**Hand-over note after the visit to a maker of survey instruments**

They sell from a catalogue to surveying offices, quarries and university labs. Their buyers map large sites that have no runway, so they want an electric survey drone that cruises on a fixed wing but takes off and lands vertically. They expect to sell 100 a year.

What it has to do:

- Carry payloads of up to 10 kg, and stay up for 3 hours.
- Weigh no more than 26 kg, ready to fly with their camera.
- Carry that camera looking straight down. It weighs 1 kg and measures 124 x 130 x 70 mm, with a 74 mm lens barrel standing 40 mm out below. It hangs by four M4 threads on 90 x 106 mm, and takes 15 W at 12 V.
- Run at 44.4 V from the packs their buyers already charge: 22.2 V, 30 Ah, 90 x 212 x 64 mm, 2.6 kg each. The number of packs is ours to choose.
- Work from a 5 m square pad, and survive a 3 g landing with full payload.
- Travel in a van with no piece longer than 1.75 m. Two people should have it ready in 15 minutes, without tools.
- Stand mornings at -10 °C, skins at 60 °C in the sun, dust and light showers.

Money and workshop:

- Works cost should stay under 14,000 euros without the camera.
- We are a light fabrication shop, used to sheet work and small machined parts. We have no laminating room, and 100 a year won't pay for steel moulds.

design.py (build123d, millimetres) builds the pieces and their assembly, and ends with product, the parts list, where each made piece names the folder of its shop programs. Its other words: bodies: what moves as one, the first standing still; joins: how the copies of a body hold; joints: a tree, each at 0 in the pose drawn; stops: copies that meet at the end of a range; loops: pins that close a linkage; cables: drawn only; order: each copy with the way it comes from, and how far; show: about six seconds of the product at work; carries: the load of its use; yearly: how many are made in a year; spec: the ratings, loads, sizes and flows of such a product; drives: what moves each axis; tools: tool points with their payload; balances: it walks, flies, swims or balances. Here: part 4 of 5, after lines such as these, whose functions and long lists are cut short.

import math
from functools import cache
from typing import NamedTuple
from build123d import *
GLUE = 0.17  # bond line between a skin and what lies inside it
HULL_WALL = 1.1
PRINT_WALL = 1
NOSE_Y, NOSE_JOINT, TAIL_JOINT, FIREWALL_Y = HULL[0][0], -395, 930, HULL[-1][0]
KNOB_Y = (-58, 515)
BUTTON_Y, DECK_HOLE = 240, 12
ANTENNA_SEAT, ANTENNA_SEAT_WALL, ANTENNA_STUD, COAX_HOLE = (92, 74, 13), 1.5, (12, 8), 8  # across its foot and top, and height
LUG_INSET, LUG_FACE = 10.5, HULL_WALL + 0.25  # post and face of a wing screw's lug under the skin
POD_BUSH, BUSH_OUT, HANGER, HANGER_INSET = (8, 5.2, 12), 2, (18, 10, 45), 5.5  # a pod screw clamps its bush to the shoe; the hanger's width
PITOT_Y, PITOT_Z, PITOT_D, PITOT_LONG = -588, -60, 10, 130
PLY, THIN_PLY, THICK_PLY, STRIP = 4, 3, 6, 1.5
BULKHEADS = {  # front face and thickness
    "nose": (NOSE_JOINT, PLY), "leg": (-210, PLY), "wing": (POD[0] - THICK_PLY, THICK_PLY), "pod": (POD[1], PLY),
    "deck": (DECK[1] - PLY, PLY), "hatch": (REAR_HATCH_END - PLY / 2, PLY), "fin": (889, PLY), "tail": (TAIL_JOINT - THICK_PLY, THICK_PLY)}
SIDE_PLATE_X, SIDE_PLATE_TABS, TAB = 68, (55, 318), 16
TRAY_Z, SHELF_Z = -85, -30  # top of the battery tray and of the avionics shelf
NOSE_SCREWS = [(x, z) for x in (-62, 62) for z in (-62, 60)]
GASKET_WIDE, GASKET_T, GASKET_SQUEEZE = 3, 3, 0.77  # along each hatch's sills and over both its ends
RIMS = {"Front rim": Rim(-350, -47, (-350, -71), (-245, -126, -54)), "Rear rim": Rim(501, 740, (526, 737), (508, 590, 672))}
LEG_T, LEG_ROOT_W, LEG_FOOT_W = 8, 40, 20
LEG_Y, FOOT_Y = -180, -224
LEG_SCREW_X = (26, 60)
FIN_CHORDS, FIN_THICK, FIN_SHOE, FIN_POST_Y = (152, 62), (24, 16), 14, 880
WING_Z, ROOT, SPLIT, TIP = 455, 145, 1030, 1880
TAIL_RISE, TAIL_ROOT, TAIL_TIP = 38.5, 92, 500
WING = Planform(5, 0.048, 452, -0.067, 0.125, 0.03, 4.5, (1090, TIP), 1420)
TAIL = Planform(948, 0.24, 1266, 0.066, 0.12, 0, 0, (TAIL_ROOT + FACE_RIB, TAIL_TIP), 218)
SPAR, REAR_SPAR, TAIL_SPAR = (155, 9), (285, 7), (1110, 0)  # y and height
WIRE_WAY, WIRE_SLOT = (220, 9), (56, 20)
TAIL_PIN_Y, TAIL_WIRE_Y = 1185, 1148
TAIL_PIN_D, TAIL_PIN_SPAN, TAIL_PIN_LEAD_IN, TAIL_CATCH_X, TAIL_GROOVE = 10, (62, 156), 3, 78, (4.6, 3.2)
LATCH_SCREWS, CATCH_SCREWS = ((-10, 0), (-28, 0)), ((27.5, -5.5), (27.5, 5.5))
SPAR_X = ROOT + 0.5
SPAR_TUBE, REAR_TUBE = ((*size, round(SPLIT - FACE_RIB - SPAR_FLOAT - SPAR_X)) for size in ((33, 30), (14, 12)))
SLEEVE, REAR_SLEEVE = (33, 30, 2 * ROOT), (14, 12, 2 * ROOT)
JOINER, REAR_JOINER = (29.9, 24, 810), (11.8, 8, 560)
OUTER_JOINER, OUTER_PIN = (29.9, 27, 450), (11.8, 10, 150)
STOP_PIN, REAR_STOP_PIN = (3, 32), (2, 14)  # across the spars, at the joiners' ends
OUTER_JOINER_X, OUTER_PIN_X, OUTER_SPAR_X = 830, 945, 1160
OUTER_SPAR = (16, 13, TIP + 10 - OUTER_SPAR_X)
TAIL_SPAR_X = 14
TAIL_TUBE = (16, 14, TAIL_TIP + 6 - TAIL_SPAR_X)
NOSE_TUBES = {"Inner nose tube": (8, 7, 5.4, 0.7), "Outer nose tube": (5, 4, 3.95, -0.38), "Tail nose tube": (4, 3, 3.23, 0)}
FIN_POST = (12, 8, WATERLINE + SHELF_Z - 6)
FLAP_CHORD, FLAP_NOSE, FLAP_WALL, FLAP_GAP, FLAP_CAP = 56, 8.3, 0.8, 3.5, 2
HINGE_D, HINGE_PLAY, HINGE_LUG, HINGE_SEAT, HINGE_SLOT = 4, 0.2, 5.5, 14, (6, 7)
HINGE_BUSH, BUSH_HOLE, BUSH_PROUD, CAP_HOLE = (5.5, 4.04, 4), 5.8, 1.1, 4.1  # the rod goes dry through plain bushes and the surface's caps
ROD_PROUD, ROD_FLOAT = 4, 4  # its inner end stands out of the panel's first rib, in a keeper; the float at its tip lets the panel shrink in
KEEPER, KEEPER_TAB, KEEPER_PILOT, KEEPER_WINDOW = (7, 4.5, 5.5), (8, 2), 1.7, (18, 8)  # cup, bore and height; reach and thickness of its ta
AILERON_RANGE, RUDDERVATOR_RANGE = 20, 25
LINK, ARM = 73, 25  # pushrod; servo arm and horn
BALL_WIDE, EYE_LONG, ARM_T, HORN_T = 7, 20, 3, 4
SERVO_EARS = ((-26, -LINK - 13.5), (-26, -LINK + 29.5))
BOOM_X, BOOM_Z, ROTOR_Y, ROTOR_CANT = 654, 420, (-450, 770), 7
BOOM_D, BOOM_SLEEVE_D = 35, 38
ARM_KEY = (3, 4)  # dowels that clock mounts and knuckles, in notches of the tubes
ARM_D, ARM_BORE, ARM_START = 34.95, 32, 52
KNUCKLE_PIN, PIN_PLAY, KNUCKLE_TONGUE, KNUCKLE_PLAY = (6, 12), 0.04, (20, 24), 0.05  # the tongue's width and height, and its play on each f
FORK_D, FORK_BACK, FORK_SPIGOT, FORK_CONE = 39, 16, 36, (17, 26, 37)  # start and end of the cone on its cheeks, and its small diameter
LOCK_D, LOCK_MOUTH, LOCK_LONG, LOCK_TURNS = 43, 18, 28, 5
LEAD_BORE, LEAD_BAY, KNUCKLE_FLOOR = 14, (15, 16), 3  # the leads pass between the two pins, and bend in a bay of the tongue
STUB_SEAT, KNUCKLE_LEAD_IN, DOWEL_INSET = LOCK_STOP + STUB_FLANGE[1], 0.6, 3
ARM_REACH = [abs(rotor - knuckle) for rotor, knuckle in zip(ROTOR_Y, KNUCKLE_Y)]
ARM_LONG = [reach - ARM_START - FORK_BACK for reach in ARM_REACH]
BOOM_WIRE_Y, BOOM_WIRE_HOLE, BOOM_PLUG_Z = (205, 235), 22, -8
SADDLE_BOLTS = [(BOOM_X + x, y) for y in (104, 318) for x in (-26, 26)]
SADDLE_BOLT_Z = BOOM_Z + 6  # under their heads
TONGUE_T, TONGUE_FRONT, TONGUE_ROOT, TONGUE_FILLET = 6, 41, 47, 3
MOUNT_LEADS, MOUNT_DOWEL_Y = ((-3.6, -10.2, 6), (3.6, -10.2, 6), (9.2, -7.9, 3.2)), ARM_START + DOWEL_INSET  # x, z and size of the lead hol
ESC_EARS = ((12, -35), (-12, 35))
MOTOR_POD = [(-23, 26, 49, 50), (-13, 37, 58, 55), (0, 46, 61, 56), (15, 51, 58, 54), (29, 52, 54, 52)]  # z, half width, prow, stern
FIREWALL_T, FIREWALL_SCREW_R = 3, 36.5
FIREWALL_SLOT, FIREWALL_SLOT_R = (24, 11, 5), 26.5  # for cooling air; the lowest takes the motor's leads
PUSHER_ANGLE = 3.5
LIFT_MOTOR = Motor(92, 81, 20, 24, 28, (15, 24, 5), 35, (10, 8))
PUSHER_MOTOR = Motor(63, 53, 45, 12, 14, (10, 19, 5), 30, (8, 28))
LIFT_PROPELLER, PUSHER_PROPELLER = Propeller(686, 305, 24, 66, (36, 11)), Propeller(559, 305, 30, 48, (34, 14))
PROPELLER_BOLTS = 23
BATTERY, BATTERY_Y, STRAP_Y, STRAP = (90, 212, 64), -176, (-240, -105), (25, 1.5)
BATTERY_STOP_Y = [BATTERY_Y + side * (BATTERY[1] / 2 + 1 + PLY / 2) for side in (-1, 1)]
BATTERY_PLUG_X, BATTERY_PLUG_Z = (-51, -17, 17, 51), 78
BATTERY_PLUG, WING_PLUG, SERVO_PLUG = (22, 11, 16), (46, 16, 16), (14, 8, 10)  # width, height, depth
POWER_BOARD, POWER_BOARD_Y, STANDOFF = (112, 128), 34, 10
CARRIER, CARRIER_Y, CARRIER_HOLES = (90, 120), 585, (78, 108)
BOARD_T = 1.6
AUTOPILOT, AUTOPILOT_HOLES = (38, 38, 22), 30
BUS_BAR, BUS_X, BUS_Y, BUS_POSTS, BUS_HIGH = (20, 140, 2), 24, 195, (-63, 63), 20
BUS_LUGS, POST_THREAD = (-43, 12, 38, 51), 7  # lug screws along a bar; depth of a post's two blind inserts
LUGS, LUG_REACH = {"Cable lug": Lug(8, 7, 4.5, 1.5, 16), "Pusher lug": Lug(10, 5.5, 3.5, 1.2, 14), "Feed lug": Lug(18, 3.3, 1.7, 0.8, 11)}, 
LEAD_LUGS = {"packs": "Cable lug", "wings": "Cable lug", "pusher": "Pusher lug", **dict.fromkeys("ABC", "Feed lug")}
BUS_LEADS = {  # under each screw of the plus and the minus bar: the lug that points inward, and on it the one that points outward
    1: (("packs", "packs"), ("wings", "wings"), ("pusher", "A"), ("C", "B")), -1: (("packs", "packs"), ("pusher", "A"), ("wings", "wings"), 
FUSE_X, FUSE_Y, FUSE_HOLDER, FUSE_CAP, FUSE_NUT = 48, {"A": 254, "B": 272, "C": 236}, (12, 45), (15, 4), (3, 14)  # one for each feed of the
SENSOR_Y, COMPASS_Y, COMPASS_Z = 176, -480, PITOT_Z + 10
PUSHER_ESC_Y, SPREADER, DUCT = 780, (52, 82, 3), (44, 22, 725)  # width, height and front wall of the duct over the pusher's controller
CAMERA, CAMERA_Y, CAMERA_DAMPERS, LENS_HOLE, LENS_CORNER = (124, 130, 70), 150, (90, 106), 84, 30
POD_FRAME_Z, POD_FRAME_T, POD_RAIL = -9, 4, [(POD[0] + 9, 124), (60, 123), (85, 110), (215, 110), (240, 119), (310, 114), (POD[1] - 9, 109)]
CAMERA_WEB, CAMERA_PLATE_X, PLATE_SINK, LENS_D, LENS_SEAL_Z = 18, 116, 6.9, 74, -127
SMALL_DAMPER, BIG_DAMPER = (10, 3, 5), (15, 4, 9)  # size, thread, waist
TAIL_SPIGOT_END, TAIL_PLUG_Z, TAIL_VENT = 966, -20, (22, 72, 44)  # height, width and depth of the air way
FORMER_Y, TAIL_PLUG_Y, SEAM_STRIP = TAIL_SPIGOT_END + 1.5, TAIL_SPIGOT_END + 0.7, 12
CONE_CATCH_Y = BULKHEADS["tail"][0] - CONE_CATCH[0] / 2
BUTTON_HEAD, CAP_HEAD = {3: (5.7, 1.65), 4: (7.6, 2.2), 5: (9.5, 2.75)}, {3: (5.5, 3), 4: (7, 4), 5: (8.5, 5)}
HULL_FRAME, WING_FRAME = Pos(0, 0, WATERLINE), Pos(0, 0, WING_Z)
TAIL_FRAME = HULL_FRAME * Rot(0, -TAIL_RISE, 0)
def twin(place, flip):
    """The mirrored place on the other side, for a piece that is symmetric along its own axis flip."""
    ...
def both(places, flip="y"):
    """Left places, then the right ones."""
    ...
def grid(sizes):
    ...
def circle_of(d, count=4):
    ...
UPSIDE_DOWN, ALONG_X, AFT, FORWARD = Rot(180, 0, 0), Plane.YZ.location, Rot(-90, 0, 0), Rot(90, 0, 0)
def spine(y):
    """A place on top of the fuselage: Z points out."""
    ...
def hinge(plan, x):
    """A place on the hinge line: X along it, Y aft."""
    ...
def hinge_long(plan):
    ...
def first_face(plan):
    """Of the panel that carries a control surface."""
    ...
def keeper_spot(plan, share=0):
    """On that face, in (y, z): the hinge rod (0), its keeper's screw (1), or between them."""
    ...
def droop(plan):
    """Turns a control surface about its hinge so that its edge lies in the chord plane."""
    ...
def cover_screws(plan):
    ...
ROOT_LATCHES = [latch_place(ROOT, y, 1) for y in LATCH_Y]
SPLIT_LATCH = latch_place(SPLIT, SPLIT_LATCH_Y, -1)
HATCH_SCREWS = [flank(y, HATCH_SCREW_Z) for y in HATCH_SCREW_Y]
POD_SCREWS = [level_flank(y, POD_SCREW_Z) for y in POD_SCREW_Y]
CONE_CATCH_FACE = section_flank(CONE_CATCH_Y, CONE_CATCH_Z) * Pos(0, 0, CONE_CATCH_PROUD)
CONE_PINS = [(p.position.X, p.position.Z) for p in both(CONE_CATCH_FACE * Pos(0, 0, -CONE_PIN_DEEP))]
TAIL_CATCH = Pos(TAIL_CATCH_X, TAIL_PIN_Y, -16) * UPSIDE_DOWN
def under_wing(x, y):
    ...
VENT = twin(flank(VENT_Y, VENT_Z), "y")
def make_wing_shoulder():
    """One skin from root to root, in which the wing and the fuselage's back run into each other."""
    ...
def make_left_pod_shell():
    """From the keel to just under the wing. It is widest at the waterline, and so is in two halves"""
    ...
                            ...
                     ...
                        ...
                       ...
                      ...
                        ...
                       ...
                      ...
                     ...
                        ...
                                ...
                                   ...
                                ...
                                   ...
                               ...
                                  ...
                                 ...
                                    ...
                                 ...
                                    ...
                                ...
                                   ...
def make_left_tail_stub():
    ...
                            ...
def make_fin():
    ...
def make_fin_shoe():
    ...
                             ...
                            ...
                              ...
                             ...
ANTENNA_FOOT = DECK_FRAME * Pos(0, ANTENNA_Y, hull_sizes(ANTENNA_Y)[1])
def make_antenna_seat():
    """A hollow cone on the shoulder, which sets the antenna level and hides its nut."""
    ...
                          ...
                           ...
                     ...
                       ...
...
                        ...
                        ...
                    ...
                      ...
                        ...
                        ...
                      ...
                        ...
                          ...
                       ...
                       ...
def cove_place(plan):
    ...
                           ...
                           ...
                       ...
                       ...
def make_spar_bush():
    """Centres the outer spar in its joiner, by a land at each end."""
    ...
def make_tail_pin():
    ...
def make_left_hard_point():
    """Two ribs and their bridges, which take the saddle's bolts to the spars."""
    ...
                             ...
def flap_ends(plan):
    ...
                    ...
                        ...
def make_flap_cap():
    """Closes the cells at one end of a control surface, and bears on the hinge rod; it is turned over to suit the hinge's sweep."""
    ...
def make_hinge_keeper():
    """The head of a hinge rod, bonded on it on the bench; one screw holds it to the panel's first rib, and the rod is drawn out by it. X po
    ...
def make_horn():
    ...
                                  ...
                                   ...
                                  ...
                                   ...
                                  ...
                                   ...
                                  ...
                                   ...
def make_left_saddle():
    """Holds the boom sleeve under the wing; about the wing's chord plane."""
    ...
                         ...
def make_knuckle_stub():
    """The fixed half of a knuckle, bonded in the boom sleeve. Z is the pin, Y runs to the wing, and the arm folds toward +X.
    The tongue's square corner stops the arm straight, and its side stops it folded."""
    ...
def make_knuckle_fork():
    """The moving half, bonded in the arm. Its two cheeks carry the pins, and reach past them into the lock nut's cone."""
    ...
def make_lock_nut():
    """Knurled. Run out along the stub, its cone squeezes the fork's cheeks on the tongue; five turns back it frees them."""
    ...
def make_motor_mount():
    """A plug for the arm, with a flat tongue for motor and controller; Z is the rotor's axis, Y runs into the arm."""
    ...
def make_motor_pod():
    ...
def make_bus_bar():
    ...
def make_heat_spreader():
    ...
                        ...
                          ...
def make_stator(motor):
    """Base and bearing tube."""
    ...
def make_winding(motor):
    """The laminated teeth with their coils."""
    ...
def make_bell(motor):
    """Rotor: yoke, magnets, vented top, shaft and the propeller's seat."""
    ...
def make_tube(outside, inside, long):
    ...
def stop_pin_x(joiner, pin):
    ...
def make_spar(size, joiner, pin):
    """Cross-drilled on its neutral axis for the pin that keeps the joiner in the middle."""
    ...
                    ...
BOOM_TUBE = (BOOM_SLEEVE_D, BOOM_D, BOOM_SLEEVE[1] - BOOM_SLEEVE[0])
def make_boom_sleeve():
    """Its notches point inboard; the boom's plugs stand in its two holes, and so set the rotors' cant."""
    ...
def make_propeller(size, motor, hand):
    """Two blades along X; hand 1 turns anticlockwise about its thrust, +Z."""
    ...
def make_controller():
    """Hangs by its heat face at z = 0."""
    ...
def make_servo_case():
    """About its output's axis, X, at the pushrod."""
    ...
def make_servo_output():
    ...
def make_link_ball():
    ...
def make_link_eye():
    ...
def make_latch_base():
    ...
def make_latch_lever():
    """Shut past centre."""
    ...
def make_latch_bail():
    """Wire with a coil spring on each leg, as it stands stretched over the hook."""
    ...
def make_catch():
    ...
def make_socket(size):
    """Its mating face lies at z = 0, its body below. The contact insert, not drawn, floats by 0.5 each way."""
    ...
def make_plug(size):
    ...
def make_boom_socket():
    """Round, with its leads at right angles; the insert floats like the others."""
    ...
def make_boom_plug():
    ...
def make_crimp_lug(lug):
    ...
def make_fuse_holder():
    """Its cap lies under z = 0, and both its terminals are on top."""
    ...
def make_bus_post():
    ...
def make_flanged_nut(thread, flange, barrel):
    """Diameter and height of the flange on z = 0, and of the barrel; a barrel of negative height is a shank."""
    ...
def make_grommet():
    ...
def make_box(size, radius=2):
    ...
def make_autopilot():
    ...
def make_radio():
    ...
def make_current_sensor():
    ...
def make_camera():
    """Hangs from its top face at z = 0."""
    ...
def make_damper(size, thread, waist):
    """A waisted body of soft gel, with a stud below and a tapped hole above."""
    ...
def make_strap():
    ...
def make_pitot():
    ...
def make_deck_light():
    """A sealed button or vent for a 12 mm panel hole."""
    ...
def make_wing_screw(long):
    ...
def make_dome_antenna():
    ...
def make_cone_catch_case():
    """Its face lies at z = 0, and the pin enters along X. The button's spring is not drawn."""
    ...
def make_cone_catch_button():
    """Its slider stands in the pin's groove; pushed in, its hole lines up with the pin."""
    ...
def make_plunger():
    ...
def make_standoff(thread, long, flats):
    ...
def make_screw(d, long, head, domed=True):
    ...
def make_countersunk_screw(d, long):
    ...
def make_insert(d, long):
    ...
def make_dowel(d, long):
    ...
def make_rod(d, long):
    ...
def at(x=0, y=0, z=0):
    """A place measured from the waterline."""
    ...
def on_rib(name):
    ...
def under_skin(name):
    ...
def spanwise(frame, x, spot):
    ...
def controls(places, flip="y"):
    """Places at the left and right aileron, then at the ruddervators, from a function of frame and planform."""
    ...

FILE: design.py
def at_link(local, flip="y"):
    """The same, from places measured from the hinge at the pushrod."""
    return controls(lambda frame, plan: [frame * hinge(plan, plan.link) * p for p in local(plan)], flip)


def link_ends(plan):
    """Middles of the balls on the servo's arm and on the horn."""
    drop = Pos((droop(plan) * Pos(0, 0, -ARM)).position)
    return [Pos(0, -LINK) * drop * ALONG_X, drop * ALONG_X]


def hinge_rod(plan):
    """Its start along the hinge, and its length."""
    start = (first_face(plan) - ROD_PROUD - plan.flap[0]) * math.hypot(1, plan.trail_sweep)
    return start, round(hinge_long(plan) + HINGE_SEAT - ROD_FLOAT - start)


def hinge_bushes(frame, plan):
    """At both ends, where they also stop the surface along its hinge, and in the aileron's middle."""
    long = HINGE_BUSH[2]
    starts = [BUSH_PROUD - long, hinge_long(plan) - BUSH_PROUD, *[(hinge_long(plan) - long) / 2] * (plan is WING)]
    return [frame * hinge(plan, plan.flap[0]) * Pos(start, 0) * ALONG_X for start in starts]


def flap_caps(frame, plan):
    sweep_line, hand = plan.trail_sweep, math.copysign(1, plan.trail_sweep)
    ends = [Plane((along + way * FLAP_CAP / 2 * math.hypot(1, sweep_line), 0, 0), x_dir=(sweep_line, 1, 0), z_dir=(hand, -hand * sweep_line, 0)).location for along, way in zip(flap_ends(plan), (-1, 1))]
    return [frame * hinge(plan, plan.flap[0]) * droop(plan) * end for end in ends]


RIGHT_TAIL = twin(TAIL_FRAME, "x")
ROTORS = [Pos(side * BOOM_X, y, BOOM_Z) * Rot(0, side * ROTOR_CANT, 0) * Rot(0, 0, turn) for side in (1, -1) for y, turn in zip(ROTOR_Y, (0, 180))]
HANDS = (-1, 1, 1, -1)  # 1 turns anticlockwise, seen from above
LIFT_MOTORS = [p * Pos(0, 0, TONGUE_T / 2) for p in ROTORS]
LIFT_SEATS = [p * Pos(0, 0, LIFT_MOTOR.seat) for p in LIFT_MOTORS]
FORKS = [p * Pos(0, reach) for p, reach in zip(ROTORS, 2 * ARM_REACH)]
KNUCKLES = [p * Rot(0, 180 * (Plane(p).x_dir.X * p.position.X > 0), 0) for p in FORKS]  # a stub is turned over so that its arm folds inboard
BOOM_SLEEVES = [p * Pos(0, STUB_SEAT) * AFT for p in KNUCKLES[::3]]
PUSHER = at(0, FIREWALL_Y) * AFT
PUSHER_HUB = PUSHER * Pos(0, 0, PUSHER_MOTOR.seat + PUSHER_PROPELLER.hub[1]) * Rot(0, 0, PUSHER_ANGLE)
LATCHES = both([WING_FRAME * p for p in (*ROOT_LATCHES, SPLIT_LATCH)])
WING_SCREWS, POD_BUSHES = (both([HULL_FRAME * p for p in places]) for places in (HATCH_SCREWS, POD_SCREWS))
LUG_INSERTS = [p * Pos(0, 0, -LUG_FACE) for p in WING_SCREWS] + [p * Pos(0, 0, -SHOE_FACE) for p in POD_BUSHES]
HATCH_SCREW_LONG, POD_SCREW_LONG = 11, 20
CONE_CATCHES = both(HULL_FRAME * CONE_CATCH_FACE)
CONE_PIN_PLACES = [at(x, CONE_CATCH_Y - TAIL_CATCH_X + TAIL_PIN_SPAN[0], z) * AFT for x, z in CONE_PINS]
DOME = WING_FRAME * ANTENNA_FOOT * Pos(0, 0, ANTENNA_SEAT[2])
KNOBS = [HULL_FRAME * spine(y) for y in KNOB_Y]
LINK_BALLS = at_link(link_ends)
COVER_SCREW_PLACES = controls(lambda frame, plan: [frame * p for p in cover_screws(plan)])
SERVO_SCREW_PLACES = at_link(lambda plan: [Pos(x, y, -1) * UPSIDE_DOWN for x, y in SERVO_EARS])
KEEPERS = controls(lambda frame, plan: [frame * Plane((first_face(plan), *keeper_spot(plan)), x_dir=(0, -1, 0), z_dir=(-1, 0, 0)).location])
HINGES = at_link(lambda plan: [Pos()], "z")
WING_SOCKETS, WING_PLUGS = (both(spanwise(WING_FRAME, ROOT, WIRE_WAY), "x") + [at(0, y, TAIL_PLUG_Z) * AFT] for y in (TAIL_SPIGOT_END, TAIL_PLUG_Y))
SERVO_PLUGS = both(spanwise(WING_FRAME, SPLIT, WIRE_WAY), "x") + both(spanwise(TAIL_FRAME, TAIL_ROOT, (TAIL_WIRE_Y, 0)), "x") + [at(*PAYLOAD_SOCKET) * UPSIDE_DOWN]
BATTERY_PLUGS = [at(x, BULKHEADS["wing"][0] - 2, BATTERY_PLUG_Z) * FORWARD for x in BATTERY_PLUG_X]
PLUNGERS = both(TAIL_FRAME * TAIL_CATCH)
POWER_Z, BUS_Z, CARRIER_Z = THIN_PLY + STANDOFF, THIN_PLY + BUS_HIGH, SHELF_Z + SMALL_DAMPER[0]
CAMERA_Z, PLATE_TOP = POD_FRAME_Z - BIG_DAMPER[0], POD_FRAME_Z + POD_FRAME_T
BOOM_PLUGS = both([WING_FRAME * Pos(BOOM_X, y, BOOM_PLUG_Z) * UPSIDE_DOWN for y in BOOM_WIRE_Y], "x")
LUG_SCREWS = [at(side * BUS_X, BUS_Y + y, BUS_Z + BUS_BAR[2]) for side in (1, -1) for y in BUS_LUGS]
LUG_STACKS = [(pole, stack) for pole in (1, -1) for stack in BUS_LEADS[pole]]
FUSES = [at(FUSE_X, y) for y in FUSE_Y.values()]
PUSHER_ESC = at(0, PUSHER_ESC_Y, SHELF_Z + SPREADER[2]) * UPSIDE_DOWN
MODULES = {  # size and place of what is stuck on with foam tape
    "Satellite receiver": ((40, 52, 14), at(-31, 690, SHELF_Z)), "Control receiver": ((24, 34, 10), at(84, 455)),
    "Radio antenna": ((10, 90, 5), at(-83, 600)),
    "Airspeed sensor": ((30, 24, 12), at(0, NOSE_JOINT, -22) * FORWARD), "Compass": ((20, 20, 6), at(0, COMPASS_Y, COMPASS_Z))}
RADIO = at(31, 695, SHELF_Z)


def on_lugs(screw, layers):
    """The place over so many of the lugs under a screw."""
    return LUG_SCREWS[screw] * Pos(0, 0, sum(LUGS[LEAD_LUGS[lead_name]].palm for lead_name in LUG_STACKS[screw][1][:layers]))


LUG_SEATS = [(pole, stack[layer], layer, on_lugs(screw, layer) * Rot(0, 0, 180 * (layer == (pole < 0)))) for layer in (0, 1) for screw, (pole, stack) in enumerate(LUG_STACKS)]


def crimp_lugs(name):
    return copies(make_crimp_lug(LUGS[name]), [place for _, lead_name, _, place in LUG_SEATS if LEAD_LUGS[lead_name] == name])


def bearings(motor, places):
    return [p * Pos(0, 0, z) for p in places for z in (2, motor.stack + 10 - motor.bearing[2])]


def module(name):
    size, place = MODULES[name]
    return place * make_box(size)


def copies(part, places):
    return [place * part for place in places]


def nose_tubes(name, frame): return copies(make_tube(*nose_tube(name)[1]), both(frame * nose_tube(name)[0]))
def button(d, long): return make_screw(d, long, BUTTON_HEAD[d])
def cap(d, long): return make_screw(d, long, CAP_HEAD[d], False)
def tapping(d, long): return make_screw(d, long, (1.9 * d, 0.83 * d))


if __name__ == "__main__":
    assembly = Compound(children=[
        *copies(make_longeron(), both(at(z=-PLY / 2), "z")),  # Longeron
        bulkhead_place("nose") * make_nose_bulkhead(),  # Nose bulkhead-1
        bulkhead_place("leg") * make_leg_frame(),  # Leg frame-1
        bulkhead_place("wing") * make_wing_bulkhead(),  # Wing bulkhead-1
        bulkhead_place("pod") * make_pod_bulkhead(),  # Pod bulkhead-1
        bulkhead_place("deck") * make_deck_bulkhead(),  # Deck bulkhead-1
        bulkhead_place("hatch") * make_hatch_bulkhead(),  # Hatch bulkhead-1
        bulkhead_place("fin") * make_fin_frame(),  # Fin frame-1
        bulkhead_place("tail") * make_tail_bulkhead(),  # Tail bulkhead-1
        *copies(make_keel(), both(at(KEEL_MIDDLE) * ALONG_X, "z")),  # Keel
        *copies(make_side_plate(), both(at(SIDE_PLATE_X) * ALONG_X, "z")),  # Side plate
        *copies(make_rear_sill(), both(at(z=PLY / 2), "z")),  # Rear sill
        at(z=TRAY_Z - PLY / 2) * make_battery_tray(),  # Battery tray-1
        *copies(make_battery_stop(), [at(0, y) * FORWARD for y in BATTERY_STOP_Y]),  # Battery stop
        at(z=THIN_PLY / 2) * make_power_shelf(),  # Power shelf-1
        *copies(make_shelf_cleat(), [at(*p, THIN_PLY) for p in CLEAT_SCREWS]),  # Shelf cleat
        *copies(make_insert(3, 4), [at(*p, THIN_PLY) * UPSIDE_DOWN for p in CLEAT_SCREWS]),  # Cleat insert
        *copies(button(3, 8), [at(*p) * UPSIDE_DOWN for p in CLEAT_SCREWS]),  # Shelf screw
        at(z=SHELF_Z - PLY / 2) * make_avionics_shelf(),  # Avionics shelf-1
        HULL_FRAME * make_front_hull(),  # Front hull-1
        HULL_FRAME * make_rear_hull(),  # Rear hull-1
        WING_FRAME * make_wing_shoulder(),  # Wing shoulder-1
        HULL_FRAME * make_rear_deck(),  # Rear deck-1
        HULL_FRAME * make_front_hatch(),  # Front hatch-1
        HULL_FRAME * make_rear_hatch(),  # Rear hatch-1
        HULL_FRAME * make_front_rim(),  # Front rim-1
        HULL_FRAME * make_rear_rim(),  # Rear rim-1
        *copies(make_front_gasket(), both(at(z=GASKET_T / 2), "z")),  # Front gasket
        *copies(make_rear_gasket(), both(at(z=GASKET_T / 2), "z")),  # Rear gasket
        at(0, HOOPS["Nose hoop"] + GASKET_T / 2) * FORWARD * make_nose_hoop(),  # Nose hoop-1
        at(0, HOOPS["Wing hoop"] + GASKET_T / 2) * FORWARD * make_wing_hoop(),  # Wing hoop-1
        at(0, HOOPS["Deck hoop"] + GASKET_T / 2) * FORWARD * make_deck_hoop(),  # Deck hoop-1
        at(0, HOOPS["Hatch hoop"] + GASKET_T / 2) * FORWARD * make_hatch_hoop(),  # Hatch hoop-1
        *copies(make_front_hatch_lug(), both(HULL_FRAME * upright(HATCH_SCREWS[0]), "x")),  # Front hatch lug
        *copies(make_rear_hatch_lug(), both(HULL_FRAME * upright(HATCH_SCREWS[1]), "x")),  # Rear hatch lug
        HULL_FRAME * make_front_knob_lug(),  # Front knob lug-1
        HULL_FRAME * make_rear_knob_lug(),  # Rear knob lug-1
        *copies(make_hatch_knob(), KNOBS),  # Hatch knob
        *copies(make_insert(6, 8), [p * Pos(0, 0, -HULL_WALL - GLUE) for p in KNOBS] + PLUNGERS),  # Insert M6
        *copies(make_wing_screw(HATCH_SCREW_LONG), WING_SCREWS),  # Wing screw
        *copies(make_insert(5, 8), LUG_INSERTS),  # Lug insert
        HULL_FRAME * make_nose_top(),  # Nose top-1
        HULL_FRAME * make_nose_bottom(),  # Nose bottom-1
        at(0, NOSE_JOINT - THICK_PLY / 2) * FORWARD * make_nose_ring(),  # Nose ring-1
        HULL_FRAME * make_pitot_boss(),  # Pitot boss-1
        *copies(make_insert(4, 6), [at(x, NOSE_JOINT, z) * AFT for x, z in NOSE_SCREWS]),  # Nose insert
        *copies(button(4, 10), [at(x, back_of("nose"), z) * AFT for x, z in NOSE_SCREWS]),  # Nose screw
        at(0, PITOT_Y, PITOT_Z) * AFT * make_pitot(),  # Pitot tube-1
        WING_FRAME * make_left_front_flank(),  # Left front flank-1
        WING_FRAME * make_left_rear_flank(),  # Left rear flank-1
        WING_FRAME * make_right_front_flank(),  # Right front flank-1
        WING_FRAME * make_right_rear_flank(),  # Right rear flank-1
        HULL_FRAME * make_fin(),  # Fin-1
        Pos(0, FIN_POST_Y) * make_fin_shoe(),  # Fin shoe-1
        Pos(0, FIN_POST_Y, 6) * make_tube(*FIN_POST),  # Fin post-1
        HULL_FRAME * make_fin_socket(),  # Fin socket-1
        HULL_FRAME * make_belly_scoop(),  # Belly scoop-1
        LEG_FRAME * Pos(0, 0, -LEG_T / 2) * make_leg_socket(),  # Leg socket-1
        LEG_FRAME * make_left_leg(),  # Left leg-1
        LEG_FRAME * make_right_leg(),  # Right leg-1
        *copies(make_foot(), both(FOOT)),  # Foot
        *copies(make_leg_boot(), both(HULL_FRAME * boot_place(), "x")),  # Leg boot
        *copies(button(5, 12), both([at(x, LEG_Y, TRAY_Z - PLY) for x in LEG_SCREW_X])),  # Leg screw
        *copies(button(4, 8), both([at(KEEL_OUTSIDE, y, z) * ALONG_X for y, z in CHEEK_HOLES])),  # Cheek screw

        HULL_FRAME * make_left_pod_shell(),  # Left pod shell-1
        HULL_FRAME * make_right_pod_shell(),  # Right pod shell-1
        at(z=POD_FRAME_Z - POD_FRAME_T / 2) * make_pod_frame(),  # Pod frame-1
        at(0, POD_FORMERS[0] + THIN_PLY / 2) * FORWARD * make_front_pod_former(),  # Front pod former-1
        at(0, POD_FORMERS[1] + THIN_PLY / 2) * FORWARD * make_rear_pod_former(),  # Rear pod former-1
        *copies(make_front_pod_hanger(), both(HULL_FRAME * upright(POD_SCREWS[0]), "x")),  # Front pod hanger
        *copies(make_rear_pod_hanger(), both(HULL_FRAME * upright(POD_SCREWS[1]), "x")),  # Rear pod hanger
        *copies(tapping(3.5, 16), [at(*p, POD_FRAME_Z - POD_FRAME_T) * UPSIDE_DOWN for p in HANGER_FEET]),  # Hanger screw
        HULL_FRAME * make_left_front_shoe(),  # Left front shoe-1
        HULL_FRAME * make_left_rear_shoe(),  # Left rear shoe-1
        HULL_FRAME * make_right_front_shoe(),  # Right front shoe-1
        HULL_FRAME * make_right_rear_shoe(),  # Right rear shoe-1
        *copies(make_tube(*POD_BUSH), [p * Pos(0, 0, BUSH_OUT - POD_BUSH[2]) for p in POD_BUSHES]),  # Pod bush

        *copies(make_wing_screw(POD_SCREW_LONG), [p * Pos(0, 0, BUSH_OUT) for p in POD_BUSHES]),  # Pod wing screw
        HULL_FRAME * make_lens_bezel(),  # Lens bezel-1
        at(0, CAMERA_Y, LENS_SEAL_Z + GASKET_T / 2) * make_lens_seal(),  # Lens seal-1
        at(z=POD_FRAME_Z + POD_FRAME_T / 2) * make_camera_plate(),  # Camera plate-1
        *copies(make_countersunk_screw(3, 8), [at(*p, PLATE_TOP - 0.1) for p in PLATE_SCREWS]),  # Plate screw
        HULL_FRAME * make_left_scoop(),  # Left scoop-1
        HULL_FRAME * make_right_scoop(),  # Right scoop-1
        at(0, CAMERA_Y, CAMERA_Z) * make_camera(),  # Survey camera-1
        *copies(make_damper(*BIG_DAMPER), [at(*p, CAMERA_Z) for p in CAMERA_SCREWS]),  # Camera damper
        *copies(button(4, 10), [at(*p, PLATE_TOP) for p in CAMERA_SCREWS]),  # Camera screw

        *copies(make_box(BATTERY, 4), [at(side * (BATTERY[0] / 2 + 1), BATTERY_Y, TRAY_Z + z) for z in (0, BATTERY[2]) for side in (1, -1)]),  # Battery
        *copies(make_strap(), [at(0, y, TRAY_Z + BATTERY[2] - PLY / 2) for y in STRAP_Y]),  # Battery strap
        *copies(make_socket(BATTERY_PLUG), BATTERY_PLUGS),  # Battery socket
        *copies(make_plug(BATTERY_PLUG), BATTERY_PLUGS),  # Battery plug
        *copies(make_bus_bar(), both(at(BUS_X, BUS_Y, BUS_Z + BUS_BAR[2] / 2), "x")),  # Bus bar
        *copies(make_bus_post(), [at(*p, THIN_PLY) for p in BUS_SCREWS]),  # Bus post
        *copies(button(4, 8), [at(*p) * UPSIDE_DOWN for p in BUS_SCREWS] + [at(*p, BUS_Z + BUS_BAR[2]) for p in BUS_SCREWS]),  # Bus screw
        *copies(make_flanged_nut(5, (8.7, 2), (6.4, -0.9)), [p * Pos(0, 0, -BUS_BAR[2]) * UPSIDE_DOWN for p in LUG_SCREWS]),  # Bus nut
        *crimp_lugs("Cable lug"),  # Cable lug
        *crimp_lugs("Pusher lug"),  # Pusher lug
        *crimp_lugs("Feed lug"),  # Feed lug
        *copies(button(5, 8), [on_lugs(screw, 2) for screw in range(len(LUG_SCREWS))]),  # Lug screw
        *copies(make_fuse_holder(), FUSES),  # Fuse holder
        *copies(make_standoff(FUSE_HOLDER[0], *FUSE_NUT), [p * Pos(0, 0, THIN_PLY) for p in FUSES]),  # Fuse holder nut
        at(BUS_X, SENSOR_Y, THIN_PLY) * make_current_sensor(),  # Current sensor-1
        at(0, POWER_BOARD_Y, POWER_Z) * make_power_board(),  # Power board-1
        *copies(make_standoff(3, STANDOFF, 5.5), [at(*p, THIN_PLY) for p in POWER_SCREWS]),  # Standoff
        *copies(button(3, 6), [at(*p) * UPSIDE_DOWN for p in POWER_SCREWS] + [at(*p, POWER_Z + BOARD_T) for p in POWER_SCREWS]),  # Power board screw
        at(0, CARRIER_Y, CARRIER_Z) * make_carrier_board(),  # Carrier board-1
        *copies(make_damper(*SMALL_DAMPER), [at(*p, SHELF_Z) for p in CARRIER_SCREWS]),  # Carrier damper
        *copies(make_standoff(3, 2.4, 5.5), [at(*p, SHELF_Z - PLY) * UPSIDE_DOWN for p in CARRIER_SCREWS]),  # Damper nut
        *copies(button(3, 6), [at(*p, CARRIER_Z + BOARD_T) for p in CARRIER_SCREWS]),  # Carrier screw
        at(0, CARRIER_Y, CARRIER_Z + BOARD_T) * make_autopilot(),  # Autopilot-1
        *copies(button(3, 6), [at(x, CARRIER_Y + y, CARRIER_Z) * UPSIDE_DOWN for x, y in grid((AUTOPILOT_HOLES,) * 2)]),  # Autopilot screw
        module("Satellite receiver"),  # Satellite receiver-1
        WING_FRAME * ANTENNA_FOOT * make_antenna_seat(),  # Antenna seat-1
        DOME * make_dome_antenna(),  # Satellite antenna-1
        DOME * Pos(0, 0, -ANTENNA_SEAT_WALL) * UPSIDE_DOWN * make_standoff(ANTENNA_STUD[0], *FUSE_NUT),  # Antenna nut-1
        module("Control receiver"),  # Control receiver-1
        module("Radio antenna"),  # Radio antenna-1
        module("Airspeed sensor"),  # Airspeed sensor-1
        module("Compass"),  # Compass-1
        RADIO * make_radio(),  # Telemetry radio-1
        HULL_FRAME * spine(BUTTON_Y) * make_deck_light(),  # Arming button-1
        HULL_FRAME * VENT * make_deck_light(),  # Bay vent-1
        PUSHER_ESC * Pos(0, 0, SPREADER[2] / 2) * make_heat_spreader(),  # Heat spreader-1
        HULL_FRAME * make_duct(),  # Duct-1
        HULL_FRAME * make_air_trunk(),  # Air trunk-1
        *copies(button(3, 25), [PUSHER_ESC * Pos(*p, SPREADER[2] - DUCT[1] - PRINT_WALL) * UPSIDE_DOWN for p in ESC_EARS]),  # Spreader screw
        *copies(make_socket(WING_PLUG), WING_SOCKETS),  # Power socket
        *copies(make_plug(WING_PLUG), WING_PLUGS),  # Power plug
        *copies(make_socket(SERVO_PLUG), SERVO_PLUGS),  # Signal socket
        *copies(make_plug(SERVO_PLUG), SERVO_PLUGS),  # Signal plug

        spanwise(WING_FRAME, -ROOT, SPAR) * make_tube(*SLEEVE),  # Main sleeve-1
        spanwise(WING_FRAME, -ROOT, REAR_SPAR) * make_tube(*REAR_SLEEVE),  # Rear sleeve-1
        spanwise(WING_FRAME, -JOINER[2] / 2, SPAR) * make_tube(*JOINER),  # Main joiner-1
        spanwise(WING_FRAME, -REAR_JOINER[2] / 2, REAR_SPAR) * make_tube(*REAR_JOINER),  # Rear joiner-1
        *copies(make_spar(SPAR_TUBE, JOINER, STOP_PIN), both(spanwise(WING_FRAME, SPAR_X, SPAR))),  # Main spar
        *copies(make_spar(REAR_TUBE, REAR_JOINER, REAR_STOP_PIN), both(spanwise(WING_FRAME, SPAR_X, REAR_SPAR))),  # Rear spar
        *copies(make_dowel(*STOP_PIN), both(WING_FRAME * Pos(stop_pin_x(JOINER, STOP_PIN), SPAR[0] - STOP_PIN[1] / 2, SPAR[1]) * AFT)),  # Spar stop
        *copies(make_dowel(*REAR_STOP_PIN), both(WING_FRAME * Pos(stop_pin_x(REAR_JOINER, REAR_STOP_PIN), REAR_SPAR[0] - REAR_STOP_PIN[1] / 2, REAR_SPAR[1]) * AFT)),  # Rear spar stop
        *copies(make_root_rib(), on_rib("Root rib")),  # Root rib
        *copies(make_inner_rib_a(), on_rib("Inner rib A")),  # Inner rib A
        *copies(make_inner_rib_b(), on_rib("Inner rib B")),  # Inner rib B
        *copies(make_inner_rib_c(), on_rib("Inner rib C")),  # Inner rib C
        *copies(make_end_rib(), on_rib("End rib")),  # End rib
        *copies(make_inner_stringer_a(), under_skin("Inner stringer A")),  # Inner stringer A
        *copies(make_inner_stringer_b(), under_skin("Inner stringer B")),  # Inner stringer B
        *copies(make_inner_stringer_c(), under_skin("Inner stringer C")),  # Inner stringer C
        *copies(make_inner_stringer_d(), under_skin("Inner stringer D")),  # Inner stringer D
        *copies(make_inner_stringer_e(), under_skin("Inner stringer E")),  # Inner stringer E
        *copies(make_inner_stringer_f(), under_skin("Inner stringer F")),  # Inner stringer F
        *copies(make_inner_stringer_g(), under_skin("Inner stringer G")),  # Inner stringer G
        *copies(make_inner_stringer_h(), under_skin("Inner stringer H")),  # Inner stringer H
        *copies(make_inner_stringer_j(), under_skin("Inner stringer J")),  # Inner stringer J
        *copies(make_inner_stringer_k(), under_skin("Inner stringer K")),  # Inner stringer K
        *copies(make_inner_stringer_l(), under_skin("Inner stringer L")),  # Inner stringer L
        *nose_tubes("Inner nose tube", WING_FRAME),  # Inner nose tube
        WING_FRAME * make_left_hard_point(),  # Left hard point-1
        WING_FRAME * make_right_hard_point(),  # Right hard point-1
        WING_FRAME * make_left_inner_top_skin(),  # Left inner top skin-1
        WING_FRAME * make_left_inner_bottom_skin(),  # Left inner bottom skin-1
        WING_FRAME * make_right_inner_top_skin(),  # Right inner top skin-1
        WING_FRAME * make_right_inner_bottom_skin(),  # Right inner bottom skin-1
        *copies(make_latch_seat(), LATCHES),  # Latch seat
        *copies(make_catch_seat(), LATCHES[2::3]),  # Catch seat
        *copies(make_latch_base(), LATCHES),  # Latch base
        *copies(make_latch_lever(), LATCHES),  # Latch lever
        *copies(make_latch_bail(), LATCHES),  # Latch bail
        *copies(make_catch(), LATCHES),  # Catch
        *copies(tapping(2.9, 9.5), [p * Pos(*spot, 1) for p in LATCHES for spot in LATCH_SCREWS]),  # Latch screw
        *copies(tapping(2.9, 9.5), [p * Pos(*spot, 1) for p in LATCHES for spot in CATCH_SCREWS]),  # Catch screw

        *copies(make_tube(*OUTER_JOINER), both(spanwise(WING_FRAME, OUTER_JOINER_X, SPAR))),  # Outer joiner
        *copies(make_tube(*OUTER_PIN), both(spanwise(WING_FRAME, OUTER_PIN_X, REAR_SPAR))),  # Outer pin
        *copies(make_tube(*OUTER_SPAR), both(spanwise(WING_FRAME, OUTER_SPAR_X, SPAR))),  # Outer spar
        *copies(make_spar_bush(), both(spanwise(WING_FRAME, OUTER_SPAR_X, SPAR))),  # Spar bush
        *copies(make_split_rib(), on_rib("Split rib")),  # Split rib
        *copies(make_aileron_rib(), on_rib("Aileron rib")),  # Aileron rib
        *copies(make_outer_rib_a(), on_rib("Outer rib A")),  # Outer rib A
        *copies(make_hinge_rib(), on_rib("Hinge rib")),  # Hinge rib
        *copies(make_outer_rib_b(), on_rib("Outer rib B")),  # Outer rib B
        *copies(make_outer_stringer_a(), under_skin("Outer stringer A")),  # Outer stringer A
        *copies(make_outer_stringer_b(), under_skin("Outer stringer B")),  # Outer stringer B
        *copies(make_outer_stringer_c(), under_skin("Outer stringer C")),  # Outer stringer C
        *copies(make_outer_stringer_d(), under_skin("Outer stringer D")),  # Outer stringer D
        *copies(make_outer_stringer_e(), under_skin("Outer stringer E")),  # Outer stringer E
        *copies(make_outer_stringer_f(), under_skin("Outer stringer F")),  # Outer stringer F
        *nose_tubes("Outer nose tube", WING_FRAME),  # Outer nose tube
        *copies(make_wing_cove_spar(), both(WING_FRAME * cove_place(WING), "z")),  # Wing cove spar
        WING_FRAME * make_left_outer_top_skin(),  # Left outer top skin-1
        WING_FRAME * make_left_outer_bottom_skin(),  # Left outer bottom skin-1
        WING_FRAME * make_right_outer_top_skin(),  # Right outer top skin-1
        WING_FRAME * make_right_outer_bottom_skin(),  # Right outer bottom skin-1
        WING_FRAME * make_left_wing_tip(),  # Left wing tip-1
        WING_FRAME * make_right_wing_tip(),  # Right wing tip-1

        HULL_FRAME * make_tail_spigot(),  # Tail spigot-1
        HULL_FRAME * make_cone_top(),  # Cone top-1
        HULL_FRAME * make_cone_bottom(),  # Cone bottom-1
        HULL_FRAME * make_cone_collar(),  # Cone collar-1
        at(0, FORMER_Y + THIN_PLY / 2) * FORWARD * make_cone_former(),  # Cone former-1
        HULL_FRAME * make_tail_yoke(),  # Tail yoke-1
        *copies(make_seam_strip(), both(HULL_FRAME * seam_strip_place()[0])),  # Seam strip
        *copies(make_cone_catch_case(), CONE_CATCHES),  # Cone catch case
        *copies(make_cone_catch_button(), CONE_CATCHES),  # Cone catch button
        HULL_FRAME * make_tail_ring(),  # Tail ring-1
        TAIL_FRAME * make_left_tail_stub(),  # Left tail stub-1
        RIGHT_TAIL * make_right_tail_stub(),  # Right tail stub-1
        *copies(make_plunger(), PLUNGERS),  # Tail catch
        *copies(make_tube(*TAIL_TUBE), both(spanwise(TAIL_FRAME, TAIL_SPAR_X, TAIL_SPAR))),  # Tail spar
        *copies(make_tail_pin(), both(spanwise(TAIL_FRAME, TAIL_PIN_SPAN[0], (TAIL_PIN_Y, 0))) + CONE_PIN_PLACES),  # Tail pin
        *copies(make_tail_root_rib(), on_rib("Tail root rib")),  # Tail root rib
        *copies(make_tail_rib_a(), on_rib("Tail rib A")),  # Tail rib A
        *copies(make_tail_rib_b(), on_rib("Tail rib B")),  # Tail rib B
        *nose_tubes("Tail nose tube", TAIL_FRAME),  # Tail nose tube
        *copies(make_tail_cove_spar(), both(TAIL_FRAME * cove_place(TAIL), "z")),  # Tail cove spar
        TAIL_FRAME * make_left_tail_top_skin(),  # Left tail top skin-1
        TAIL_FRAME * make_left_tail_bottom_skin(),  # Left tail bottom skin-1
        RIGHT_TAIL * make_right_tail_top_skin(),  # Right tail top skin-1
        RIGHT_TAIL * make_right_tail_bottom_skin(),  # Right tail bottom skin-1
        *copies(make_tail_tip(), both(TAIL_FRAME, "z")),  # Tail tip

        *copies(make_aileron(), both(WING_FRAME * hinge(WING, WING.flap[0]) * droop(WING), "z")),  # Aileron
        *copies(make_ruddervator(), both(TAIL_FRAME * hinge(TAIL, TAIL.flap[0]), "z")),  # Ruddervator
        *copies(make_rod(HINGE_D, hinge_rod(WING)[1]), both(WING_FRAME * hinge(WING, WING.flap[0]) * Pos(sum(hinge_rod(WING)), 0) * ALONG_X)),  # Aileron hinge rod
        *copies(make_rod(HINGE_D, hinge_rod(TAIL)[1]), both(TAIL_FRAME * hinge(TAIL, TAIL.flap[0]) * Pos(sum(hinge_rod(TAIL)), 0) * ALONG_X)),  # Ruddervator hinge rod
        *copies(make_tube(*HINGE_BUSH), controls(hinge_bushes)),  # Hinge bush
        *copies(make_hinge_keeper(), KEEPERS),  # Hinge keeper
        *copies(tapping(2.2, 6.5), [p * Pos(KEEPER_TAB[0], 0, KEEPER_TAB[1]) for p in KEEPERS]),  # Keeper screw
        *copies(make_flap_cap(), controls(flap_caps)),  # Flap cap
        *copies(make_horn(), at_link(lambda plan: [droop(plan) * Pos(-(BALL_WIDE + HORN_T) / 2, 0)], "x")),  # Horn
        *copies(make_insert(3, 4), [p * Pos(0, 0, -BALL_WIDE / 2) for p in LINK_BALLS[1::2]]),  # Horn insert
        WING_FRAME * make_left_wing_servo_frame(),  # Left wing servo frame-1
        WING_FRAME * make_right_wing_servo_frame(),  # Right wing servo frame-1
        TAIL_FRAME * make_left_tail_servo_frame(),  # Left tail servo frame-1
        RIGHT_TAIL * make_right_tail_servo_frame(),  # Right tail servo frame-1
        WING_FRAME * make_left_wing_servo_cover(),  # Left wing servo cover-1
        WING_FRAME * make_right_wing_servo_cover(),  # Right wing servo cover-1
        TAIL_FRAME * make_left_tail_servo_cover(),  # Left tail servo cover-1
        RIGHT_TAIL * make_right_tail_servo_cover(),  # Right tail servo cover-1
        *copies(make_servo_case(), at_link(lambda plan: [Pos(0, -LINK)], "z")),  # Servo case
        *copies(make_servo_output(), at_link(lambda plan: [Pos(0, -LINK) * droop(plan)])),  # Servo output
        *copies(tapping(2.2, 6.5), SERVO_SCREW_PLACES),  # Servo screw
        *copies(tapping(2.2, 6.5), COVER_SCREW_PLACES),  # Cover screw
        *copies(make_link_ball(), LINK_BALLS),  # Link ball
        *copies(make_link_eye(), at_link(lambda plan: [p * Rot(0, 0, turn) for p, turn in zip(link_ends(plan), (0, 180))])),  # Link eye
        *copies(make_rod(3, 50), [p * Pos((LINK + 50) / 2, 0) * ALONG_X for p in LINK_BALLS[::2]]),  # Pushrod
        *copies(make_standoff(3, 2.4, 5.5), [p * Pos(along, 0) * ALONG_X for p in LINK_BALLS[::2] for along in (EYE_LONG, LINK - EYE_LONG - 2.4)]),  # Pushrod nut
        *copies(button(3, 10), [p * Pos(0, 0, BALL_WIDE / 2) for p in LINK_BALLS]),  # Link screw

        WING_FRAME * make_left_saddle(),  # Left saddle-1
        WING_FRAME * make_right_saddle(),  # Right saddle-1
        *copies(make_insert(5, 8), both([WING_FRAME * under_wing(*p) * Pos(0, 0, -0.2) for p in SADDLE_BOLTS])),  # Saddle insert
        *copies(cap(5, 25), both([Pos(*p, SADDLE_BOLT_Z) * UPSIDE_DOWN for p in SADDLE_BOLTS[:2]])),  # Front saddle bolt
        *copies(cap(5, 35), both([Pos(*p, SADDLE_BOLT_Z) * UPSIDE_DOWN for p in SADDLE_BOLTS[2:]])),  # Rear saddle bolt
        *copies(make_boom_sleeve(), BOOM_SLEEVES),  # Boom sleeve
        *copies(make_boom_socket(), BOOM_PLUGS),  # Boom socket
        *copies(make_boom_plug(), BOOM_PLUGS),  # Boom plug
        *copies(make_knuckle_stub(), KNUCKLES),  # Knuckle stub
        *copies(make_lock_nut(), KNUCKLES),  # Lock nut
        *copies(make_knuckle_fork(), FORKS),  # Knuckle fork
        *copies(make_dowel(*KNUCKLE_PIN), [p * turn * Pos(0, 0, LEAD_BAY[0] / 2) for p in FORKS for turn in (Pos(), UPSIDE_DOWN)]),  # Knuckle pin
        *copies(make_dowel(*ARM_KEY), [p * Pos(BOOM_SLEEVE_D / 2 - 0.1 - ARM_KEY[1], STUB_SEAT + DOWEL_INSET) * ALONG_X for p in KNUCKLES]),  # Stub dowel
        *copies(make_dowel(*ARM_KEY), [p * Pos(ARM_D / 2 - 0.1 - ARM_KEY[1], -FORK_BACK - DOWEL_INSET) * ALONG_X for p in FORKS]),  # Fork dowel
        *copies(make_arm(ARM_LONG[0]), [p * Pos(0, ARM_START) * AFT for p in ROTORS[::2]]),  # Front arm
        *copies(make_arm(ARM_LONG[1]), [p * Pos(0, ARM_START) * AFT for p in ROTORS[1::2]]),  # Rear arm
        *copies(make_motor_mount(), ROTORS),  # Motor mount
        *copies(make_dowel(*ARM_KEY), [p * Pos(ARM_D / 2 - 0.1 - ARM_KEY[1], MOUNT_DOWEL_Y) * ALONG_X for p in ROTORS]),  # Mount dowel
        *copies(make_motor_pod(), ROTORS),  # Motor pod
        *copies(button(3, 25), [p * Pos(*spot, MOTOR_POD[0][0]) * UPSIDE_DOWN for p in ROTORS for spot in ESC_EARS]),  # Pod screw
        *copies(make_controller(), [p * Pos(0, 0, -TONGUE_T / 2) for p in ROTORS] + [PUSHER_ESC]),  # Speed controller
        *copies(make_stator(LIFT_MOTOR), LIFT_MOTORS),  # Lift stator
        *copies(make_winding(LIFT_MOTOR), LIFT_MOTORS),  # Lift winding
        *copies(make_tube(LIFT_MOTOR.bearing[1], *LIFT_MOTOR.bearing[::2]), bearings(LIFT_MOTOR, LIFT_MOTORS)),  # Lift bearing
        *copies(make_bell(LIFT_MOTOR), LIFT_MOTORS),  # Lift bell
        *copies(make_countersunk_screw(4, 12), [p * Pos(*spot, -TONGUE_T / 2 + 0.1) * UPSIDE_DOWN for p in ROTORS for spot in circle_of(LIFT_MOTOR.bolts)]),  # Motor screw
        *copies(make_propeller(LIFT_PROPELLER, LIFT_MOTOR, -1), LIFT_SEATS[::3]),  # Clockwise propeller
        *copies(make_propeller(LIFT_PROPELLER, LIFT_MOTOR, 1), LIFT_SEATS[1:3]),  # Anticlockwise propeller
        *copies(button(3, 16), [p * Pos(*spot, LIFT_PROPELLER.hub[1]) for p in LIFT_SEATS for spot in circle_of(PROPELLER_BOLTS)]),  # Propeller screw

        PUSHER * Pos(0, 0, -FIREWALL_T / 2) * make_firewall(),  # Firewall-1
        PUSHER * Pos(0, FIREWALL_SLOT_R, -FIREWALL_T / 2) * make_grommet(),  # Grommet-1
        *copies(make_insert(3, 4), [PUSHER * Pos(*p, -FIREWALL_T) for p in circle_of(2 * FIREWALL_SCREW_R)]),  # Firewall insert
        *copies(button(3, 8), [PUSHER * Pos(*p) for p in circle_of(2 * FIREWALL_SCREW_R)]),  # Firewall screw
        PUSHER * make_stator(PUSHER_MOTOR),  # Pusher stator-1
        PUSHER * make_winding(PUSHER_MOTOR),  # Pusher winding-1
        *copies(make_tube(PUSHER_MOTOR.bearing[1], *PUSHER_MOTOR.bearing[::2]), bearings(PUSHER_MOTOR, [PUSHER])),  # Pusher bearing
        PUSHER * make_bell(PUSHER_MOTOR),  # Pusher bell-1
        *copies(button(4, 8), [PUSHER * Pos(*p, -FIREWALL_T) * UPSIDE_DOWN for p in circle_of(PUSHER_MOTOR.bolts)]),  # Pusher screw
        PUSHER_HUB * UPSIDE_DOWN * make_propeller(PUSHER_PROPELLER, PUSHER_MOTOR, -1),  # Pusher propeller-1
        PUSHER_HUB * make_tube(16, 8.4, 1.6),  # Propeller washer-1
        PUSHER_HUB * Pos(0, 0, 1.6) * make_standoff(8, 9.2, 13),  # Propeller nut-1
    ])


# The product

SIDES = ((1, "Left", 1), (2, "Right", -1))  # number, name, sign of x
ROTOR_NAMES = ("left front rotor", "left rear rotor", "right front rotor", "right rear rotor")
CORNERS = [name.removesuffix(" rotor") for name in ROTOR_NAMES]
UNLOCKED = 360 * LOCK_TURNS
PROPELLERS = ("Clockwise propeller-1", "Anticlockwise propeller-1", "Anticlockwise propeller-2", "Clockwise propeller-2")
ARMS = ("Front arm-1", "Rear arm-1", "Front arm-2", "Rear arm-2")
CONTROLS = (("left aileron", "Aileron-1", AILERON_RANGE), ("right aileron", "Aileron-2", AILERON_RANGE),
            ("left ruddervator", "Ruddervator-1", RUDDERVATOR_RANGE), ("right ruddervator", "Ruddervator-2", RUDDERVATOR_RANGE))
FRAMES = ["Nose bulkhead-1", "Leg frame-1", "Wing bulkhead-1", "Pod bulkhead-1", "Deck bulkhead-1", "Hatch bulkhead-1", "Fin frame-1", "Tail bulkhead-1"]
CONE_FRAMES = ["Cone collar-1", "Cone former-1", "Tail yoke-1", "Tail ring-1"]
INNER_RIB_NAMES, OUTER_RIB_NAMES, TAIL_RIB_NAMES = list(RIB_X)[:5], list(RIB_X)[5:10], list(RIB_X)[10:]
BUSHES = ((1, 2, 3), (4, 5, 6), (7, 8), (9, 10))  # of each control: at the root, at the tip, in the middle
SERVO_CORES = ((-1.5, "brown"), (0, "red"), (1.5, "orange"))
GREY, DARK, CARBON = "#9aa3af paint", "#1d1e21 plastic", "#202124 plastic"
UP, DOWN, AHEAD, ASTERN = [0, 0, 1], [0, 0, -1], [0, -1, 0], [0, 1, 0]


def some(name, count, group=1):
    """The names of the group-th count of a piece's copies."""
    return [f"{name}-{(group - 1) * count + k + 1}" for k in range(count)]


def way(place, axis="z", sign=1):
    return [round(sign * v, 6) for v in getattr(Plane(place), axis + "_dir")]


def spot(place):
    return [round(v, 3) for v in place.position]


def made(material, finish, *names):
    return {name: {"folder": name.lower().replace(" ", "_"), "material": material, "finish": finish} for name in names}


def handed(*names):
    return [f"{side} {name}" for name in names for _, side, _ in SIDES]


def bought(name, finish, material, grams, **more):
    return {"bought": name, "finish": finish, "material": material, "grams": grams, **more}


def carbon(size, finish=CARBON, order=""):
    outside, inside, long = size
    name = f"carbon tube {outside:g} x {inside} x {long}" if inside else f"carbon rod {outside} x {long}"
    return bought(name + order, finish, "carbon fibre", round(math.pi / 4 * (outside**2 - inside**2) * long * 0.00155))


def abs_tube(outside, inside, long):
    return bought(f"ABS tube {outside} x {inside} x {long}", "#c9ccd1 plastic", "ABS", round(math.pi / 4 * (outside**2 - inside**2) * long * 0.00105))


def thread(d, start, end, male=False):
    return {"male": male, "d": d, "pitch": {3: 0.5, 4: 0.7, 5: 0.8, 6: 1, 8: 1.25, 12: 1, 36: 3}[d], "from": list(start), "to": list(end)}


def tapped(d, spots, start, end):
    return [thread(d, (*p, start), (*p, end)) for p in spots]


def motor_parts(name, motor, label, grams, threads):
    return {f"{name} stator": bought(label, "#2a2b2e anodised aluminium", "aluminium", grams[0], threads=tapped(4, circle_of(motor.bolts), 0, 7)),
            f"{name} winding": bought(label, "copper", "copper", grams[1]), f"{name} bearing": bought(label, "steel", "steel", grams[2]),
            f"{name} bell": bought(label, "#3a3c41 paint", "steel", grams[3], threads=threads)}


GROUND, WOUND = ", ground outside to 0 / -0.03", ", mandrel-wound, bore +0.05 / 0"
LATCH = "toggle latch 60 x 20, spring bail 80 N/mm, safety catch, stainless, 500 N"

PIN_LATCH = "flush push-button latch 26 x 26 for a grooved pin 10, sprung slider, 500 N"
PIECES = {
    **made("ASA", GREY, "Front hull", "Rear hull", "Wing shoulder", "Rear deck", "Front hatch", "Rear hatch", "Nose top", "Nose bottom", "Cone top", "Cone bottom", "Aileron", "Ruddervator", "Flap cap",
           *handed("pod shell", "inner top skin", "inner bottom skin", "outer top skin", "outer bottom skin", "tail top skin", "tail bottom skin")),
    **made("PA12", GREY, "Fin", "Tail tip", "Motor pod", "Horn", "Belly scoop", *handed("front flank", "rear flank", "tail stub", "wing tip", "saddle", "scoop", "wing servo cover", "tail servo cover")),
    **made("PA12", DARK, "Foot", "Front hatch lug", "Rear hatch lug", "Front knob lug", "Rear knob lug", "Front pod hanger", "Rear pod hanger", "Tail spigot", "Tail yoke", "Tail ring", "Nose ring", "Pitot boss",
           "Cone collar", "Latch seat", "Catch seat", "Spar bush", "Shelf cleat", "Fin socket", "Duct", "Air trunk", "Lens bezel", "Hinge keeper", *RIMS,
           *handed("hard point", "wing servo frame", "tail servo frame", "front shoe", "rear shoe")),
    **made("PA12", "#c9ccd1 plastic", "Fin shoe"),
    **made("PA12", "white paint", "Antenna seat"),
    **made("plywood", "plywood", "Longeron", "Keel", "Side plate", "Battery tray", "Battery stop", "Power shelf", "Avionics shelf", "Front pod former", "Rear pod former",
           "Cone former", "Rear sill", "Seam strip", *(name[:-2] for name in FRAMES)),
    **made("ASA", "#c9ccd1 plastic", "Wing cove spar", "Tail cove spar", *RIB_X, *STRINGERS),
    **made("foam", "black foam", "Front gasket", "Rear gasket", *HOOPS, "Lens seal", "Leg boot"),
    **made("aluminium 7075-T6", GREY, *handed("leg")),
    **made("aluminium 7075-T6", "aluminium", "Leg socket", "Tail pin", "Knuckle stub", "Knuckle fork", "Lock nut"),
    **made("aluminium 6061-T6", "aluminium", "Motor mount", "Firewall", "Pod frame", "Camera plate", "Heat spreader"),
    **made("aluminium 7075-T6", "white paint", "Hatch knob"),
    **made("copper", "tin", "Bus bar"),
    **made("FR4", "black", "Power board", "Carrier board"),
    "Main sleeve": carbon(SLEEVE, order=WOUND), "Rear sleeve": carbon(REAR_SLEEVE, order=WOUND), "Main joiner": carbon(JOINER, order=GROUND), "Rear joiner": carbon(REAR_JOINER, order=GROUND),
    "Main spar": carbon(SPAR_TUBE, order=WOUND + ", cross-drilled"), "Rear spar": carbon(REAR_TUBE, order=WOUND + ", cross-drilled"),
    "Outer joiner": carbon(OUTER_JOINER, order=GROUND), "Outer pin": carbon(OUTER_PIN, order=GROUND), **{name: abs_tube(*nose_tube(name)[1]) for name in NOSE_TUBES},
    "Outer spar": carbon(OUTER_SPAR), "Tail spar": carbon(TAIL_TUBE), "Fin post": carbon(FIN_POST), "Boom sleeve": carbon(BOOM_TUBE, GREY, WOUND + ", drilled, ends notched"),
    **{name: carbon((ARM_D, ARM_BORE, long), GREY, GROUND + ", ends notched") for name, long in zip(("Front arm", "Rear arm"), ARM_LONG)},
    "Aileron hinge rod": carbon((HINGE_D, 0, hinge_rod(WING)[1])), "Ruddervator hinge rod": carbon((HINGE_D, 0, hinge_rod(TAIL)[1])),
    **motor_parts("Lift", LIFT_MOTOR, "brushless outrunner motor 8120, 130 KV, 44 V, 1.7 kW, 3 kW peak", (52, 330, 7, 208), tapped(3, circle_of(PROPELLER_BOLTS), LIFT_MOTOR.seat, LIFT_MOTOR.seat - 6)),
    **motor_parts("Pusher", PUSHER_MOTOR, "brushless outrunner motor 5345, 160 KV, 44 V, 1.5 kW, 3 kW peak", (52, 362, 5, 231),
                  [thread(8, (0, 0, PUSHER_MOTOR.seat + PUSHER_MOTOR.pilot[1]), (0, 0, PUSHER_MOTOR.seat + 12), True)]),
    "Clockwise propeller": bought("carbon propeller 27 x 12, clockwise", CARBON, "carbon fibre", 85),
    "Anticlockwise propeller": bought("carbon propeller 27 x 12, anticlockwise", CARBON, "carbon fibre", 85),
    "Pusher propeller": bought("carbon pusher propeller 22 x 12", CARBON, "carbon fibre", 75),
    "Speed controller": bought("brushless speed controller 12S, 44 V, 80 A, 120 A peak, with propeller brake and bullet sockets", "black anodised aluminium", "aluminium", 75),
    "Servo case": bought("wing servo 15 mm, steel gears, 7.4 V, 2.4 N m", "#b02a24 paint", "aluminium", 40),
    "Servo output": bought("wing servo 15 mm, steel gears, 7.4 V, 2.4 N m", "aluminium", "aluminium", 5, threads=[thread(3, (-BALL_WIDE / 2, 0, -ARM), (-BALL_WIDE / 2 - ARM_T, 0, -ARM))]),
    "Link ball": bought("ball link M3", "brass", "brass", 1), "Link eye": bought("ball link M3", DARK, "PA6", 1, threads=[thread(3, (EYE_LONG, 0, 0), (10, 0, 0))]),
    "Latch base": bought(LATCH, "stainless steel", "stainless steel", 6), "Latch lever": bought(LATCH, "stainless steel", "stainless steel", 7),
    "Latch bail": bought(LATCH, "stainless steel", "stainless steel", 4),
    "Hinge bush": bought("plain bush 4 x 5.5 x 4, self-lubricating polyamide", DARK, "PA6", 0.1), "Pod bush": bought("aluminium spacer 8 x 5.2 x 12", "aluminium", "aluminium", 1),
    "Cone catch case": bought(PIN_LATCH, "#33353a plastic", "PA6-GF30", 14), "Cone catch button": bought(PIN_LATCH, "#aab0b8 paint", "stainless steel", 8),
    **{name: bought(f"right-angle crimp lug M5 for {lug.gauge} AWG, tinned copper", "tin", "copper", grams) for (name, lug), grams in zip(LUGS.items(), (4, 2.5, 1))},
    "Fuse holder": bought("panel fuse holder M12 for 6.3 x 32, with a ceramic fuse 5 A that breaks 10 kA at 125 V DC", DARK, "PBT-GF30", 10, threads=[thread(FUSE_HOLDER[0], (0, 0, 10), (0, 0, 0), True)]),
    **dict.fromkeys(("Fuse holder nut", "Antenna nut"), bought("panel nut M12 x 1, polyamide", DARK, "PA6", 0.3, threads=tapped(FUSE_HOLDER[0], [(0, 0)], 0, FUSE_NUT[0]))),
    "Catch": bought("catch plate for toggle latch 60, stainless", "stainless steel", "stainless steel", 3),
    **{name: bought(f"wing screw M5 x {long}, oval head, with nylon locking patch", "#aab0b8 plastic", "steel", grams, threads=[thread(5, (0, 0, 0), (0, 0, -long), True)])
       for name, long, grams in (("Wing screw", HATCH_SCREW_LONG, 4), ("Pod wing screw", POD_SCREW_LONG, 5))},
    "Tail catch": bought("index plunger M6, pin 3", "stainless steel", "stainless steel", 7, threads=[thread(6, (0, 0, 0), (0, 0, -8), True)]),
    "Battery": bought("lithium battery pack 6S, 22.2 V, 30 Ah, with 200 A fuse, protection and thermistor", "#2d5fa8 plastic", "lithium cells", 2600),
    "Grommet": bought("oval rubber grommet 24 x 11, for 3 mm plate", "black rubber", "rubber EPDM", 1),
    "Battery strap": bought("battery strap 25 mm with buckle", "black fabric", "fabric", 20),
    "Battery socket": bought("anti-spark panel socket, 2 poles, 150 A", "#e0a81c plastic", "PA6", 12), "Battery plug": bought("anti-spark plug, 2 poles, 150 A", "#e0a81c plastic", "PA6", 12),
    **{f"{name} {half}": bought(f"floating blind-mate {half}, {poles}", colour, "PA6", grams) for half in ("socket", "plug") for name, poles, colour, grams in (
        ("Power", "4 x 75 A and 8 x 5 A", DARK, 22), ("Boom", "round, 2 x 75 A and 2 signals", DARK, 10), ("Signal", "6 poles, 5 A", "#2f8f4e plastic", 2))},
    "Bus post": bought("standoff insulator 10 x 20, two blind M4 inserts 7 deep", "white plastic", "PA6", 3, threads=tapped(4, [(0, 0)], 0, POST_THREAD) + tapped(4, [(0, 0)], BUS_HIGH, BUS_HIGH - POST_THREAD)),
    "Standoff": bought("hexagon standoff M3 x 10, brass", "brass", "brass", 2, threads=tapped(3, [(0, 0)], 0, STANDOFF)),
